We need a 5x objective for our reflected-light microscopes, for labs that inspect wafers, polished metal and other opaque samples, dry and with no cover glass. It has to do both brightfield and darkfield. Plan on 3,000 a year. It works with our 180 mm tube lens, numerical aperture 0.15, and must fill a 26.5 mm image. I want it sharp to the edge of that: 0.07 waves rms or better in green light.

It screws into the existing nosepiece: W26 x 0.706 thread (36 per inch, 55 degree flanks), with 5 mm of depth behind the seat. The sample is in focus 45 mm from that seat, within 0.05 mm, and the field centre must be within 0.02 mm of the thread's axis. The illuminator sends an 11 mm central beam for brightfield, or a hollow beam of 16 to 23.5 mm for darkfield. In darkfield the sample is lit from all round, mirror reflections stay out of the image, and the edge of the field gets at least 75% of the light at the centre. Whatever crosses the hollow beam may block at most 15% of the band you use.

Leave at least 10 mm free above the sample. Neighbours on the turret allow 36 mm across, and the turret's balance allows 120 g. People fit it by hand, in six turns at most and with no more than 500 N mm to seat it. Rooms are 5 to 40 °C, and the outside gets wiped with 70% ethanol. Our service people must be able to reach the darkfield optics without upsetting the focus.

**Design reasoning**

**What the brief fixes**

- Focal length: 180 / 5 = 36 mm. Pupil: 2 × 36 × 0.15 = 10.8 mm. Field on the sample: 26.5 / 5 = 5.3 mm.
- The lenses accept light up to asin 0.15 = 8.6° off the axis. Darkfield light must arrive well outside that.
- The worst handling load is the 500 N mm seating torque.

**Design decisions**

1. **Two light channels on one axis.** The lenses sit in a barrel 16 mm outside. The hollow beam runs between it and the body's 23.5 mm bore. The barrel hangs from a flange near the mounting thread, with three windows for the light. Holding it from the nose instead would put two more screwed joints between shoulder and lenses, and every service would disturb the focus. The windows span 16.8 to 22.4 mm, with bridges 1.7 mm wide at their narrowest. Their open area is 153 of 172 mm², so the bridges block 11% of that band.

2. **Turning the ring of light inward.** A conical mirror in the nose, 20° to the axis, turns the light by 40°, so it lands at 50° to the sample. A ring prism with a flat entry face would have to release the light at about 80° from square to its exit face, losing much of it and splitting colours. A ray at 9.8 mm radius meets the mirror 15.9 mm above the sample and lands 15.9 × tan 40° − 9.8 = 3.5 mm past the axis. A ground-glass ring above the mirror, meant to scatter 6° rms, blurs this by 2 to 3 mm and fills the field, at about 54° on average. It also softens the shadows of the bridges.

3. **A flat field.** A simple 36 mm doublet has a field curved to a radius of about 1.5 × 36 = 54 mm, even without astigmatism. At 2.65 mm off axis that is 0.065 mm out of focus, against a depth of focus of about ±0.012 mm. Five lenses in four groups are used instead: a biconvex front lens, a thick meniscus, a cemented doublet and a rear meniscus. The hollow faces of the first meniscus and the flint flatten the field. At the front lens the beam needs 2 × (2.65 + 13.2 × 0.152) = 9.3 mm; the cell leaves 9.9 mm clear.

4. **Cells that set the air gaps.** Lens diameters run from 9.6 to 12 mm. Mounted directly, they would need a stepped barrel and loose spacers. Three cells in one straight 13.8 mm bore let their lengths space the lenses. The middle and rear cells have 0.010 to 0.032 mm of play. A threaded ring clamps the stack against a front ledge, and its 10.8 mm hole is the aperture stop.

5. **Setting the focus.** Lens and metal tolerances are estimated to scatter the focus by up to 0.42 mm, far over the 0.05 allowed. Adjusting on a thread would leave the barrel resting on thread flanks. A shim between the barrel's flange and a seat in the body keeps a face contact 0.8 mm wide. It is lapped for each objective, 0.4 to 1.2 mm thick, after the optics are closed.

6. **Centring the field.** The front cell has 0.06 mm of play and a 12 mm neck that sticks out of the barrel. It is pushed by that neck until the field is centred, then cemented. The narrow neck also lets most of the darkfield light by: the ray above passes the cell's tip at 7.4 mm radius, which a 16 mm barrel carried that far would block.

7. **The mount.** The thread projects 4.5 mm. From first crest to shoulder it travels 3.6 mm, or 5.1 turns. A metric 0.75 pitch would drift 0.13 mm over the three full turns of thread and bind. The wall behind the thread is 0.7 mm. At 500 N mm its shear is 500 / (2π × 12.1² × 0.7) = 0.8 MPa. At a friction of 0.15 the tightened thread also pulls it with about 2 MPa. Both are negligible for C360, which yields at 120 MPa or more.

8. **A shell that comes off forward.** The sleeve screws onto the body from the front and stops on the body's end. Fitting the objective by its sleeve therefore tightens this joint; a right-hand sleeve fitted from the rear would loosen. The nose, mirror and diffuser come away with the sleeve while the barrel stays in place.

9. **Brass C360 for the metal pieces.** It cuts clean 0.5 mm threads and takes both plating and blackening. About 12.2 cm³ × 8.5 g/cm³ gives just under 104 g, and the glass brings it to about 108 g. Aluminium would save some 70 g that the limit doesn't ask for, and its fine threads gall more readily.

**Making**

At 3,000 a year, turning suits the metal pieces: their fits and lens seats need machining whatever the blank.

- Body and sleeve: turned from tube. The body's shoulder, pilot bore and barrel seat belong in one chucking. Threads have reliefs or run-outs. The bore is blackened; the sleeve is polished and plated dark chrome.
- Nose: turned from bar, with the mirror finely bored, polished and chromed.
- Barrel: turned from bar, with windows milled to the cutter's own end radius, then blackened. Its outer rim is only 0.55 mm thick at the windows, so it is not tumbled.
- Cells and retaining ring: turned from bar and blackened. Each lens group has a 0.7 mm centring land and a well for cement.
- Shim: parted from tube and lapped on both faces.
- Diffuser: core-drilled from sheet glass, one face ground.
- Bought: five coated lenses, ground to order.

**Assembly**

1. Cement the doublet. Seat each lens group dry in its cell, then run cement into its well.
2. Load the front, middle and rear cells into the barrel from the rear and screw in the retaining ring.
3. Screw the barrel into the body on a 0.8 mm master shim and measure from shoulder to focus.
4. Lap the shim to 0.8 mm less the excess over 45 mm, fit it, and lock the barrel's thread.
5. Ease the ring, centre the field with the front cell, tighten the ring, cement the neck, and then lacquer the ring.
6. Cement the diffuser into the nose and lock the nose into the sleeve.
7. Screw on the sleeve with a spot of thread lock. Test focus, sharpness and darkfield.

**Check against the brief**

The model doesn't yet have the four changes needed before release: its windows still reach out to 22.4 mm, the shim's range is still 0.4 mm either way, and it lacks the close length on the barrel's rear end and the tighter limits on lenses or cells.

- 5x and the 26.5 mm image: to be tested, by measuring the 36 mm focal length and the light at the field's edge.
- Aperture 0.15: the stop is 10.8 mm as required; to be tested with the focal length.
- Sharpness, 0.07 waves: missed at the field's edge in about half of production. The design itself is estimated at 0.023 at the field's edge. With tolerances, the worst edge point is estimated at 0.07 in the median objective and 0.13 in one of twenty. The final test must find these. To bring the 0.13 down to 0.07, the errors in centring and spacing the lenses must be roughly halved before release; which limits to tighten, on lenses or cells, has to be worked out, and these pieces will cost more. Deep blue is weaker, at 0.12 to 0.15 even as designed.
- Focus at 45 ± 0.05 mm: to be tested on each objective. With every tolerance at its limit the error is 0.42 mm, just beyond the shim's 0.4 mm, so the shim must be allowed to run from 0.38 to 1.22 mm thick.
- Field centre within 0.02 mm: to be tested; 0.01 is expected in 19 of 20.
- Free distance: met, 12 mm against at least 10. The front cell stays 0.6 mm inside the nose even with the thickest shim.
- Depth behind the seat: not shown yet. The barrel reaches 4.9 of the 5 mm with the thinnest shim, and 4.92 mm once the shim's range grows. The body's barrel seat may add 0.02 mm, which leaves 0.06 mm for errors in the barrel's length behind its flange, so its rear end needs a close length.
- Diameter and mass: met, 32 of 36 mm and 108 of 120 g.
- Fitting: 5.1 of at most six turns, met. The thread's fit and the seating torque, expected near 300 N mm, are to be tested.
- Illuminator beams: met. The 10.8 mm stop lies inside the 11 mm beam, and the windows lie inside the hollow one.
- Blocked ring light: missed. The bridges alone block 11%, but after the mirror the front cell's neck also catches the rays from outside about 21.8 mm, which brings the loss to about 21% of the windows' band. Before release the windows must end further in than 21.3 mm, where the neck begins to catch rays with the thickest shim, so that the bridges' 11% and what the diffuser's scatter still throws on the neck stay within 15% together. This dims the field, most of all at its edge; how far in, and whether the edge keeps 75% of the centre's light, have to be worked out.
- Darkfield: the mirror's nominal 40° off axis keeps direct reflections outside the 8.6° cone. Light comes from all round, save for three gaps at the bridges, each about 10° wide at its narrowest. Edge light is estimated at 85% of the centre with the present windows, and less once they end further in; this and the dark background are to be tested. Only about a fifth of the ring's light falls in the field, the price of spreading it.
- Service: met, once the sleeve's thread lock is broken. The diffuser is then wiped from behind, and the mirror through the nose's mouth. That lock must also survive unscrewing from the nosepiece, about 270 N mm; to be tested.
- 5 to 40 °C: brass shrinks on the lenses by about 0.002 mm at 5 °C, within their 0.02 mm play; optical performance is to be tested.
- Ethanol: met for wiping the outside, as it attacks neither the chrome nor the 0.9 mm of bare brass above the sleeve. The ring channel is unsealed, so liquid must be kept out of the nose.

design.py (build123d, millimetres) builds the pieces and their assembly, and ends with product, the parts list, where each made piece names the folder of its shop programs. Its other words: joins: how the copies of a body hold; order: each copy with the way it comes from, and how far; part_of: the larger machine; yearly: how many are made in a year; spec: the ratings, loads, sizes and flows of such a product; tolerances: datums, sizes and fits that matter, by piece.

FILE: design.py
"""Brightfield/darkfield microscope objective, 5x / 0.15, standing on its nose."""
from math import asin, copysign, degrees, radians, sqrt, tan

from build123d import *


PARFOCAL = 45  # shoulder to sample
WORKING_DISTANCE = 12  # nose to sample
SHOULDER_Z = PARFOCAL - WORKING_DISTANCE
OUTER_D = 32
EDGE = 0.2  # chamfer that clears a turned corner
DEBURR = 0.1  # on the bare edges that fingers meet
PITCH = 0.5  # all threads between the pieces, right-hand
LEAD_IN = 0.3  # chamfer at the start of these threads
RELIEF_W, UNDERCUT = 1.2, 0.8  # thread reliefs, and how far they lie under an outside thread's diameter
CLEAR = 0.2  # reliefs and clearance bores, on the diameter
FIT = 0.01  # least play of the barrel in the body, and of a cell in the barrel
PLACE, COAXIAL = 0.02, 0.02  # either way on the faces that space the lenses; across, for the axes of the bores that centre them

# Body, from its shoulder
MOUNT_D, MOUNT_PITCH, MOUNT_L = 25.9, 0.706, 4.5  # W26 x 1/36", 55 deg, 0.1 under the brightfield/darkfield nosepiece
MOUNT_RELIEF_D, MOUNT_RELIEF_W = 24.9, 1.4
MOUNT_LEAD = MOUNT_L - 0.4  # the thread begins behind a plain lead, as small as the relief
MOUNT_CREST = MOUNT_LEAD - (MOUNT_D - MOUNT_RELIEF_D) / 2
SHOULDER_D, FLANGE_D = 28.2, 29.1
CHANNEL_D = 23.5  # darkfield channel; it also centres the barrel
BARREL_SEAT, FLANGE_END, BODY_END = -1.5, -4, -10
SLEEVE_THREAD_D, SLEEVE_THREAD_TOP = 29, FLANGE_END - RELIEF_W  # M29 x 0.5
COLLAR_D, COLLAR_L = 26, 3.5  # M26 x 0.5 for the barrel

# Focus shim, between body and barrel: it is changed with the optics closed
SHIM_D, SHIM_BORE_D = COLLAR_D - 2 * LEAD_IN, 23.8
SHIM_H, SHIM_RANGE = 0.8, 0.4  # lapped for each objective, within this range either way, to set the parfocal distance

# Sleeve, also from the shoulder. It screws on from the front, so mounting the objective tightens it on the body's end.
SLEEVE_BORE_D = SLEEVE_THREAD_D + CLEAR
BEVEL_D, BEVEL_TOP, BEVEL_FOOT = 29.6, -0.9, -2.5
GROOVE_D, GROOVE_TOP, GROOVE_FOOT = 31.5, -20.2, -21.6
TAPER_D, TAPER_TOP, TAPER_FOOT = 31, -24.4, -26.5
SLEEVE_END = TAPER_FOOT - EDGE
RIB_D, RIB_FOOT = 26.5, BODY_END - 1.2  # the rib that stops on the body
NOSE_THREAD_D, NOSE_THREAD_L = 28, 4.2  # M28 x 0.5
HOLLOW_D, RAMP_L = 28.8, 1  # that thread runs out over a ramp into a wider bore

# Nose, from its tip. It carries the darkfield optics and comes off with the sleeve.
TIP_D, NOSE_D, NOSE_RIM = 19, 30, 0.3
NOSE_SEAT = SHOULDER_Z + SLEEVE_END
NOSE_H = NOSE_SEAT + NOSE_THREAD_L
MIRROR_D, MIRROR_H, MIRROR_ANGLE = 22.6, 8, 20  # ring mirror: it spreads the light over the 5.3 field, at about 54 deg to the sample
MOUTH_D = MIRROR_D - 2 * MIRROR_H * tan(radians(MIRROR_ANGLE))
DIFFUSER_D, DIFFUSER_HOLE_D, DIFFUSER_T = 24, 16.5, 1  # its ground face looks at the mirror and scatters 6 deg rms
FUNNEL_D = 25.6  # takes the cement round the diffuser

# Inner barrel, from the face that stops on the shim
BARREL_Z = SHOULDER_Z + BARREL_SEAT - SHIM_H
BARREL_D = 16
PILOT_D = CHANNEL_D - FIT  # it turns in the channel as the barrel is screwed home, by a key in its windows
BARREL_TOP = SHOULDER_Z + MOUNT_L - BARREL_Z
WEB_TOP = BARREL_TOP - 3
BARREL_END, LEDGE = -27.2, -26.2
CELL_BORE_D, LEDGE_D = 13.8, 12.5
RING_THREAD_L = 3
WINDOWS, WINDOW_R, WINDOW_W, BRIDGE_W = 3, 9.8, 2.8, 1.7
WINDOW_ARC = 360 / WINDOWS - 2 * degrees(asin((BRIDGE_W + WINDOW_W) / 2 / WINDOW_R))
FIRST_WINDOW = -90

# Retaining ring, from its underside
RING_D, RING_H = 14.5, 2.4  # M14.5 x 0.5
PUPIL_D, PUPIL_H, RING_MOUTH_D = 10.8, 1.2, 13  # aperture stop: 2 x 36 mm x NA 0.15
SLOT_W, SLOT_DEPTH = 0.6, 0.7
RING_NECK_D, RING_NECK = 13.8, RING_H - SLOT_DEPTH  # the slots lie in a neck, clear of the thread

# Lenses, ground to order: focal length 36, 5x with a 180 mm tube lens, flat over a field of 5.3.
# The hollow faces of meniscus and flint flatten the field. Radii hold 0.1%, thicknesses 0.02, diameters h6; a positive radius is crowned toward the rear.
FRONT_D, FRONT_T, FRONT_OUTER_R, FRONT_R = 10.4, 3, -44.5, 12.7
MENISCUS_D, MENISCUS_T, MENISCUS_R, MENISCUS_HOLLOW_R = 9.6, 2.2, -7.4, -6
FLINT_D, FLINT_T, FLINT_R, CEMENT_R = 10.8, 2, 5.4, -27
CROWN_D, CROWN_T, CROWN_R = 10.4, 4.3, 7.5  # smaller than the flint, so that it can be centred on it
REAR_D, REAR_T, REAR_INNER_R, REAR_R = 12, 2.6, 260, 23.1
LENS_BEVEL = 0.15  # clears the corner of the seat
FOCUS, FRONT_GAP, MIDDLE_GAP, REAR_GAP = 13.2, 1.7, 5.4, 12.8  # air on the axis, from the sample up

# Cells. Each lens is seated dry at a mouth of its cell, and then cemented in the well round its rim.
SLIP = 0.02  # play of a lens on its land
CELL_D = CELL_BORE_D - FIT
FRONT_CELL_D = CELL_BORE_D - 0.06  # room to push this cell by its neck until the field is centred; it is then cemented
LAND_L, WELL = 0.7, 0.5  # the short land that centres a lens
FRONT_CLEAR_D, MIDDLE_CLEAR_D, REAR_CLEAR_D = 9.9, 7.8, 11.2
FRONT_CELL_H, MIDDLE_CELL_H, REAR_CELL_H = 3, 8.5, 18.8
CELL_NECK_D, CELL_TIP = 12, -3.5

# Heights above the tip of the nose
FRONT_CELL_Z = BARREL_Z + LEDGE
MIDDLE_CELL_Z = FRONT_CELL_Z + FRONT_CELL_H
REAR_CELL_Z = MIDDLE_CELL_Z + MIDDLE_CELL_H
RING_Z = REAR_CELL_Z + REAR_CELL_H
FRONT_Z = FOCUS - WORKING_DISTANCE
MENISCUS_Z = FRONT_Z + FRONT_T + FRONT_GAP
FLINT_Z = MENISCUS_Z + MENISCUS_T + MIDDLE_GAP
CROWN_Z = FLINT_Z + FLINT_T
REAR_Z = CROWN_Z + CROWN_T + REAR_GAP


def sag(radius, d):
    """How far a spherical face falls from its vertex to the diameter d."""
    return d * d / 4 / radius / (1 + sqrt(1 - (d / 2 / radius) ** 2))


def lens_seat(clear_d, lens_d, seat, mouth):
    """The bore round a lens, from the cell's mouth inward: cement well, lead-in, centring land and seat."""
    land_d, land = lens_d + SLIP, seat + copysign(LAND_L, mouth - seat)
    return [(land_d + WELL, mouth), (land_d + WELL, land + copysign(WELL, mouth - seat)), (land_d, land), (land_d, seat), (clear_d, seat)]


FRONT_SEAT = lens_seat(FRONT_CLEAR_D, FRONT_D, FRONT_Z + FRONT_T - sag(FRONT_R, FRONT_CLEAR_D) - FRONT_CELL_Z, CELL_TIP)
MENISCUS_SEAT = lens_seat(MIDDLE_CLEAR_D, MENISCUS_D, MENISCUS_Z + MENISCUS_T - sag(MENISCUS_HOLLOW_R, MIDDLE_CLEAR_D) - MIDDLE_CELL_Z, 0)
DOUBLET_SEAT = lens_seat(MIDDLE_CLEAR_D, FLINT_D, FLINT_Z - sag(FLINT_R, MIDDLE_CLEAR_D) - MIDDLE_CELL_Z, MIDDLE_CELL_H)
REAR_SEAT = lens_seat(REAR_CLEAR_D, REAR_D, REAR_Z - sag(REAR_INNER_R, REAR_CLEAR_D) - REAR_CELL_Z, REAR_CELL_H)


def half_section(outside, inside):
    """The sketch of a turned piece: both contours as (diameter, height), from the front to the rear."""
    with BuildSketch(Plane.XZ) as section:
        Polygon(*[(d / 2, z) for d, z in outside + inside[::-1]], align=None)
    return section.sketch


def broken(d, front, rear, edge=EDGE):
    """The contour of an outside diameter with a chamfer at each end."""
    return [(d - 2 * edge, front), (d, front + edge), (d, rear - edge), (d - 2 * edge, rear)]


def make_body():
    neck_d, relief = SLEEVE_THREAD_D - UNDERCUT, BARREL_SEAT - RELIEF_W
    outside = [
        (SLEEVE_THREAD_D - 2 * LEAD_IN, BODY_END), (SLEEVE_THREAD_D, BODY_END + LEAD_IN), (SLEEVE_THREAD_D, SLEEVE_THREAD_TOP),
        (neck_d, SLEEVE_THREAD_TOP), (neck_d, FLANGE_END),
        (FLANGE_D, FLANGE_END), (FLANGE_D, (SHOULDER_D - FLANGE_D) / 2), (SHOULDER_D, 0),
        (MOUNT_RELIEF_D, 0), (MOUNT_RELIEF_D, MOUNT_RELIEF_W),
        (MOUNT_D, MOUNT_RELIEF_W), (MOUNT_D, MOUNT_CREST), (MOUNT_RELIEF_D, MOUNT_LEAD), (MOUNT_RELIEF_D, MOUNT_L)]
    inside = [
        (COLLAR_D, BODY_END), (COLLAR_D, relief), (COLLAR_D + CLEAR, relief), (COLLAR_D + CLEAR, BARREL_SEAT),
        (CHANNEL_D + 2 * DEBURR, BARREL_SEAT), (CHANNEL_D, BARREL_SEAT + DEBURR),
        (CHANNEL_D, MOUNT_L - DEBURR), (CHANNEL_D + 2 * DEBURR, MOUNT_L)]
    with BuildPart() as body:
        revolve(half_section(outside, inside))
    return body.part


def make_sleeve():
    nose_thread, relief = SLEEVE_END + NOSE_THREAD_L, BODY_END + RELIEF_W
    outside = [
        (TAPER_D - 2 * EDGE, SLEEVE_END), (TAPER_D, TAPER_FOOT), (OUTER_D, TAPER_TOP),
        (OUTER_D, GROOVE_FOOT - DEBURR), (OUTER_D - 2 * DEBURR, GROOVE_FOOT), (GROOVE_D, GROOVE_FOOT),
        (GROOVE_D, GROOVE_TOP), (OUTER_D - 2 * DEBURR, GROOVE_TOP), (OUTER_D, GROOVE_TOP + DEBURR),
        (OUTER_D, BEVEL_FOOT), (BEVEL_D, BEVEL_TOP)]
    inside = [
        (NOSE_THREAD_D, SLEEVE_END), (NOSE_THREAD_D, nose_thread), (HOLLOW_D, nose_thread + RAMP_L),
        (HOLLOW_D, RIB_FOOT), (RIB_D, RIB_FOOT), (RIB_D, BODY_END), (SLEEVE_BORE_D, BODY_END), (SLEEVE_BORE_D, relief),
        (SLEEVE_THREAD_D, relief), (SLEEVE_THREAD_D, SLEEVE_THREAD_TOP), (SLEEVE_BORE_D, SLEEVE_THREAD_TOP + CLEAR / 2), (SLEEVE_BORE_D, BEVEL_TOP)]
    with BuildPart() as sleeve:
        revolve(half_section(outside, inside))
    return sleeve.part


def make_nose():
    neck_d, relief, seat_d = NOSE_THREAD_D - UNDERCUT, NOSE_SEAT + RELIEF_W, DIFFUSER_D + CLEAR
    outside = [
        (TIP_D, 0), (NOSE_D, NOSE_SEAT - NOSE_RIM), (NOSE_D, NOSE_SEAT - DEBURR), (NOSE_D - 2 * DEBURR, NOSE_SEAT),
        (neck_d, NOSE_SEAT), (neck_d, relief), (NOSE_THREAD_D, relief), (NOSE_THREAD_D, NOSE_H - LEAD_IN), (NOSE_THREAD_D - 2 * LEAD_IN, NOSE_H)]
    inside = [
        (MOUTH_D + 4 * EDGE, 0), (MOUTH_D + 2 * EDGE * tan(radians(MIRROR_ANGLE)), EDGE), (MIRROR_D, MIRROR_H),
        (seat_d, MIRROR_H), (seat_d, MIRROR_H + DIFFUSER_T / 2), (FUNNEL_D, NOSE_H)]
    with BuildPart() as nose:
        revolve(half_section(outside, inside))
    return nose.part


def make_inner_barrel():
    thread = BARREL_TOP - RING_THREAD_L
    relief = thread - RELIEF_W
    outside = [
        (BARREL_D - 2 * LEAD_IN, BARREL_END), (BARREL_D, BARREL_END + LEAD_IN), (BARREL_D, -COLLAR_L),
        *broken(COLLAR_D, -COLLAR_L, 0, LEAD_IN),
        (PILOT_D, 0), (PILOT_D, WEB_TOP - EDGE), (PILOT_D - 2 * EDGE, WEB_TOP),
        (BARREL_D, WEB_TOP), (BARREL_D, BARREL_TOP - DEBURR), (BARREL_D - 2 * DEBURR, BARREL_TOP)]
    inside = [
        (LEDGE_D, BARREL_END), (LEDGE_D, LEDGE), (CELL_BORE_D, LEDGE), (CELL_BORE_D, relief - EDGE), (CELL_BORE_D + 2 * EDGE, relief),
        (RING_D + CLEAR, relief), (RING_D + CLEAR, thread), (RING_D, thread), (RING_D, BARREL_TOP)]
    with BuildPart() as barrel:
        revolve(half_section(outside, inside))
        # Darkfield windows, with the bridges between them
        with BuildSketch(Plane.XY.offset(WEB_TOP)):
            with BuildLine(mode=Mode.PRIVATE) as middle:
                CenterArc((0, 0), WINDOW_R, -WINDOW_ARC / 2, WINDOW_ARC)
            with PolarLocations(0, WINDOWS, FIRST_WINDOW):
                SlotArc(middle.wire(), WINDOW_W)
        extrude(amount=-WEB_TOP - COLLAR_L, mode=Mode.SUBTRACT)
    return barrel.part


def make_retaining_ring():
    outside = [*broken(RING_D, 0, RING_NECK), (RING_NECK_D, RING_NECK), (RING_NECK_D, RING_H)]
    with BuildPart() as ring:
        revolve(half_section(outside, [(PUPIL_D, 0), (PUPIL_D, PUPIL_H), (RING_MOUTH_D, RING_H)]))
        # Spanner slots
        with BuildSketch(Plane.XY.offset(RING_H)):
            Rectangle(RING_D + 1, SLOT_W)
        extrude(amount=-SLOT_DEPTH, mode=Mode.SUBTRACT)
    return ring.part


def make_front_cell():
    outside = [(CELL_NECK_D - 2 * DEBURR, CELL_TIP), (CELL_NECK_D, CELL_TIP + DEBURR), (CELL_NECK_D, 0), *broken(FRONT_CELL_D, 0, FRONT_CELL_H)]
    with BuildPart() as cell:
        revolve(half_section(outside, [*FRONT_SEAT, (FRONT_CLEAR_D, FRONT_CELL_H)]))
    return cell.part


def make_middle_cell():
    with BuildPart() as cell:
        revolve(half_section(broken(CELL_D, 0, MIDDLE_CELL_H), MENISCUS_SEAT + DOUBLET_SEAT[::-1]))
    return cell.part


def make_rear_cell():
    with BuildPart() as cell:
        revolve(half_section(broken(CELL_D, 0, REAR_CELL_H), [(REAR_CLEAR_D, 0), *REAR_SEAT[::-1]]))
    return cell.part


def make_washer(d, hole_d, thickness):
    with BuildPart() as washer:
        with BuildSketch():
            Circle(d / 2)
            Circle(hole_d / 2, mode=Mode.SUBTRACT)
        extrude(amount=thickness)
    return washer.part


def make_focus_shim():
    return make_washer(SHIM_D, SHIM_BORE_D, SHIM_H)


def make_diffuser():
    return make_washer(DIFFUSER_D, DIFFUSER_HOLE_D, DIFFUSER_T)


def make_lens(d, thickness, front_r, rear_r, front_d=None, rear_d=None):
    """A lens with its front vertex at the origin. Outside front_d or rear_d, that face is a flat land that it sits on."""
    with BuildPart() as lens:
        with BuildSketch(Plane.XZ):
            with BuildLine():
                rim = []
                for vertex, radius, face_d, bevel in ((0, front_r, front_d, LENS_BEVEL), (thickness, rear_r, rear_d, -LENS_BEVEL)):
                    r, z = (face_d or d) / 2, vertex - sag(radius, face_d or d)
                    edge = RadiusArc((0, vertex), (r, z), radius)
                    if face_d:
                        edge = Polyline((r, z), (d / 2 - LENS_BEVEL, z), (d / 2, z + bevel))
                    rim.append(edge @ 1)
                Line(*rim)
                Line((0, thickness), (0, 0))
            make_face()
        revolve()
    return lens.part


if __name__ == "__main__":
    assembly = Compound(children=[
        Location((0, 0, SHOULDER_Z)) * make_body(),  # Body-1
        Location((0, 0, SHOULDER_Z)) * make_sleeve(),  # Sleeve-1
        Location((0, 0, 0)) * make_nose(),  # Nose-1
        Location((0, 0, BARREL_Z)) * make_inner_barrel(),  # Inner barrel-1
        Location((0, 0, RING_Z)) * make_retaining_ring(),  # Retaining ring-1
        Location((0, 0, BARREL_Z)) * make_focus_shim(),  # Focus shim-1
        Location((0, 0, FRONT_CELL_Z)) * make_front_cell(),  # Front cell-1
        Location((0, 0, MIDDLE_CELL_Z)) * make_middle_cell(),  # Middle cell-1
        Location((0, 0, REAR_CELL_Z)) * make_rear_cell(),  # Rear cell-1
        Location((0, 0, MIRROR_H + DIFFUSER_T), (180, 0, 0)) * make_diffuser(),  # Diffuser-1
        Location((0, 0, FRONT_Z)) * make_lens(FRONT_D, FRONT_T, FRONT_OUTER_R, FRONT_R),  # Front lens-1
        Location((0, 0, MENISCUS_Z)) * make_lens(MENISCUS_D, MENISCUS_T, MENISCUS_R, MENISCUS_HOLLOW_R, rear_d=MIDDLE_CLEAR_D),  # Meniscus lens-1
        Location((0, 0, FLINT_Z)) * make_lens(FLINT_D, FLINT_T, FLINT_R, CEMENT_R, front_d=MIDDLE_CLEAR_D),  # Flint lens-1
        Location((0, 0, CROWN_Z)) * make_lens(CROWN_D, CROWN_T, CEMENT_R, CROWN_R),  # Crown lens-1
        Location((0, 0, REAR_Z)) * make_lens(REAR_D, REAR_T, REAR_INNER_R, REAR_R, front_d=REAR_CLEAR_D),  # Rear lens-1
    ])


def thread(male, d, start, end, pitch=PITCH):
    return {"male": male, "d": d, "pitch": pitch, "from": [0, 0, start], "to": [0, 0, end]}


def brass(folder, finish, **more):
    return {"folder": folder, "material": "brass C360", "finish": finish, **more}


def optic(name, grams):
    return {"bought": name, "finish": "clear", "material": "glass", "grams": grams}


def put(copy, way, travel):
    return {"put": [copy], "from": [0, 0, way], "travel": travel}


def point(d, z):
    return [round(d / 2, 3), 0, round(z, 3)]


def bore(d, z):
    return {"at": point(d, z), "size": "H6", "position": COAXIAL}


def face(d, z):
    return {"at": point(d, z), "place": PLACE}


def cell_limits(d, height, *seats):
    """A cell is measured from its rear face and its outside. Each seat gives a land and a face."""
    end_d, outside = d - 3 * EDGE, point(d, height / 2)
    features = [{"at": outside, "size": "h6"}, face(end_d, 0)]
    for *_, (land_d, land), (_, seat), (clear_d, _) in seats:
        features += [bore(land_d, (land + seat) / 2), face((land_d + clear_d) / 2, seat)]
    return {"datums": [point(end_d, height), outside], "features": features}


BLACK = "blackened brass"
REAR, FRONT = 1, -1
GRAMS = 108
WEIGHT = round(GRAMS * 9.81e-3, 2)
MOUNT_TURN = round(360 * MOUNT_CREST / MOUNT_PITCH)  # from the first thread to the shoulder
SEATING = "running torque worked from the weight; seating torque estimated within the usual 200 to 500 N mm"
GRIP = [OUTER_D / 2, 0, SHOULDER_Z + GROOVE_TOP / 2]
SHIM_FACE_D = (SHIM_D + SHIM_BORE_D) / 2

product = {
    "name": "Brightfield/darkfield microscope objective 5x / 0.15",
    "yearly": 3000,
    "part_of": "reflected-light microscope",
    "pieces": {
        "Body": brass("body", "brass", inside=BLACK, threads=[
            thread(True, MOUNT_D, MOUNT_LEAD, MOUNT_RELIEF_W, MOUNT_PITCH),
            thread(True, SLEEVE_THREAD_D, BODY_END, SLEEVE_THREAD_TOP),
            thread(False, COLLAR_D, BODY_END, BARREL_SEAT - RELIEF_W)]),
        "Sleeve": brass("sleeve", "dark grey chrome", threads=[
            thread(False, SLEEVE_THREAD_D, SLEEVE_THREAD_TOP, BODY_END + RELIEF_W),
            thread(False, NOSE_THREAD_D, SLEEVE_END, SLEEVE_END + NOSE_THREAD_L)]),
        "Nose": brass("nose", "chrome", threads=[thread(True, NOSE_THREAD_D, NOSE_H, NOSE_SEAT + RELIEF_W)]),  # bright all over
        "Inner barrel": brass("inner_barrel", BLACK, threads=[
            thread(True, COLLAR_D, 0, -COLLAR_L), thread(False, RING_D, BARREL_TOP, BARREL_TOP - RING_THREAD_L)]),
        "Retaining ring": brass("retaining_ring", BLACK, threads=[thread(True, RING_D, 0, RING_NECK)]),
        "Front cell": brass("front_cell", BLACK),
        "Middle cell": brass("middle_cell", BLACK),
        "Rear cell": brass("rear_cell", BLACK),
        "Focus shim": brass("focus_shim", "brass"),
        "Diffuser": {"folder": "diffuser", "material": "soda-lime glass", "finish": "frosted glass"},
        "Front lens": optic(f"biconvex lens {FRONT_D} x {FRONT_T} mm, R{-FRONT_OUTER_R} and R{FRONT_R}, N-FK51A low dispersion, AR coated", 0.7),
        "Meniscus lens": optic("meniscus lens 9.6 mm, N-SF6, AR coated", 0.6),
        "Flint lens": optic("biconcave lens 10.8 mm, N-KZFS4, AR coated", 1.0),
        "Crown lens": optic(f"biconvex lens {CROWN_D} x {CROWN_T} mm, R{-CEMENT_R} and R{CROWN_R}, N-FK51A low dispersion, AR coated", 1.0),
        "Rear lens": optic("meniscus lens 12 mm, N-FK51A low dispersion, AR coated", 0.9),
    },
    "joins": [
        ["Front lens-1", "Front cell-1", "glue"],
        ["Meniscus lens-1", "Middle cell-1", "glue"],
        ["Crown lens-1", "Flint lens-1", "glue"],
        ["Flint lens-1", "Middle cell-1", "glue"],
        ["Rear lens-1", "Rear cell-1", "glue"],
        ["Diffuser-1", "Nose-1", "glue"],
        ["Inner barrel-1", "Body-1", "glue"],  # thread lock, once the focus is set
        ["Front cell-1", "Inner barrel-1", "glue"],  # round its neck, once the field is centred
        ["Retaining ring-1", "Inner barrel-1", "glue"],  # lacquer, after that
        ["Nose-1", "Sleeve-1", "glue"],  # thread lock
        ["Sleeve-1", "Body-1", "glue"],  # a spot of thread lock, which is broken for service
    ],
    "tolerances": {
        "Body": {"datums": [point(SHIM_FACE_D, BARREL_SEAT), point(CHANNEL_D, MOUNT_L / 2)],
                 "features": [{"at": point(CHANNEL_D, MOUNT_L / 2), "size": "H6"}, face((MOUNT_D + SHOULDER_D) / 2, 0)]},
        "Inner barrel": {"datums": [point(SHIM_FACE_D, 0), point(PILOT_D, WEB_TOP / 2)],
                         "features": [{"at": point(PILOT_D, WEB_TOP / 2), "size": "h6"}, bore(CELL_BORE_D, LEDGE / 2),
                                      face((LEDGE_D + CELL_BORE_D) / 2, LEDGE)]},
        "Front cell": cell_limits(FRONT_CELL_D, FRONT_CELL_H, FRONT_SEAT),
        "Middle cell": cell_limits(CELL_D, MIDDLE_CELL_H, MENISCUS_SEAT, DOUBLET_SEAT),
        "Rear cell": cell_limits(CELL_D, REAR_CELL_H, REAR_SEAT),
    },
    "order": [
        {"group": "front group", "steps": [{"put": ["Front cell-1"]}, put("Front lens-1", FRONT, 10)]},
        {"group": "doublet", "steps": [{"put": ["Flint lens-1"]}, put("Crown lens-1", REAR, 5)]},
        {"group": "middle group", "steps": [{"put": ["Middle cell-1"]}, put("Meniscus lens-1", FRONT, 10), put("@doublet", REAR, 10)]},
        {"group": "rear group", "steps": [{"put": ["Rear cell-1"]}, put("Rear lens-1", REAR, 10)]},
        {"group": "optics", "steps": [
            {"put": ["Inner barrel-1"]}, put("@front group", REAR, 40), put("@middle group", REAR, 35), put("@rear group", REAR, 25),
            put("Retaining ring-1", REAR, 10)]},
        {"group": "condenser", "steps": [{"put": ["Nose-1"]}, put("Diffuser-1", REAR, 5)]},
        {"group": "shell", "steps": [{"put": ["Sleeve-1"]}, put("@condenser", FRONT, 10)]},
        {"put": ["Body-1"]},
        put("Focus shim-1", FRONT, 10),
        put("@optics", FRONT, 20),
        put("@shell", FRONT, 35),
    ],
    "spec": {
        "size": [OUTER_D, OUTER_D, SHOULDER_Z + MOUNT_L],
        "grams": GRAMS,
        "mates": [["Body-1", "W26x0.706"]],  # 55 deg flanks, 36 to the inch: the brightfield/darkfield nosepiece
        "wetted": [],
        "meets": ["ethanol"],  # wiped on the outside only
        "range_c": [5, 40],
        "acts": [
            {"act": "lift", "mate": "bench", "from": 0, "to": 50, "grip": "Sleeve-1", "at": GRIP, "by": ["weight"],
             "curve": [[0, 0], [1, WEIGHT], [50, WEIGHT]], "source": "worked"},
            {"act": "screw into the nosepiece", "mate": "nosepiece", "from": 0, "to": MOUNT_TURN, "grip": "Sleeve-1", "at": GRIP,
             "by": ["thread friction", "shoulder on the nosepiece"],
             "curve": [[0, 3], [360, 5], [MOUNT_TURN - 5, 10], [MOUNT_TURN, 300]], "source": SEATING},
            {"act": "unscrew from the nosepiece", "mate": "nosepiece", "from": MOUNT_TURN, "to": 0, "grip": "Sleeve-1", "at": GRIP,
             "by": ["thread friction", "shoulder on the nosepiece"],
             "curve": [[MOUNT_TURN, 270], [MOUNT_TURN - 5, 10], [360, 5], [0, 3]], "source": SEATING},
        ],
    },
}
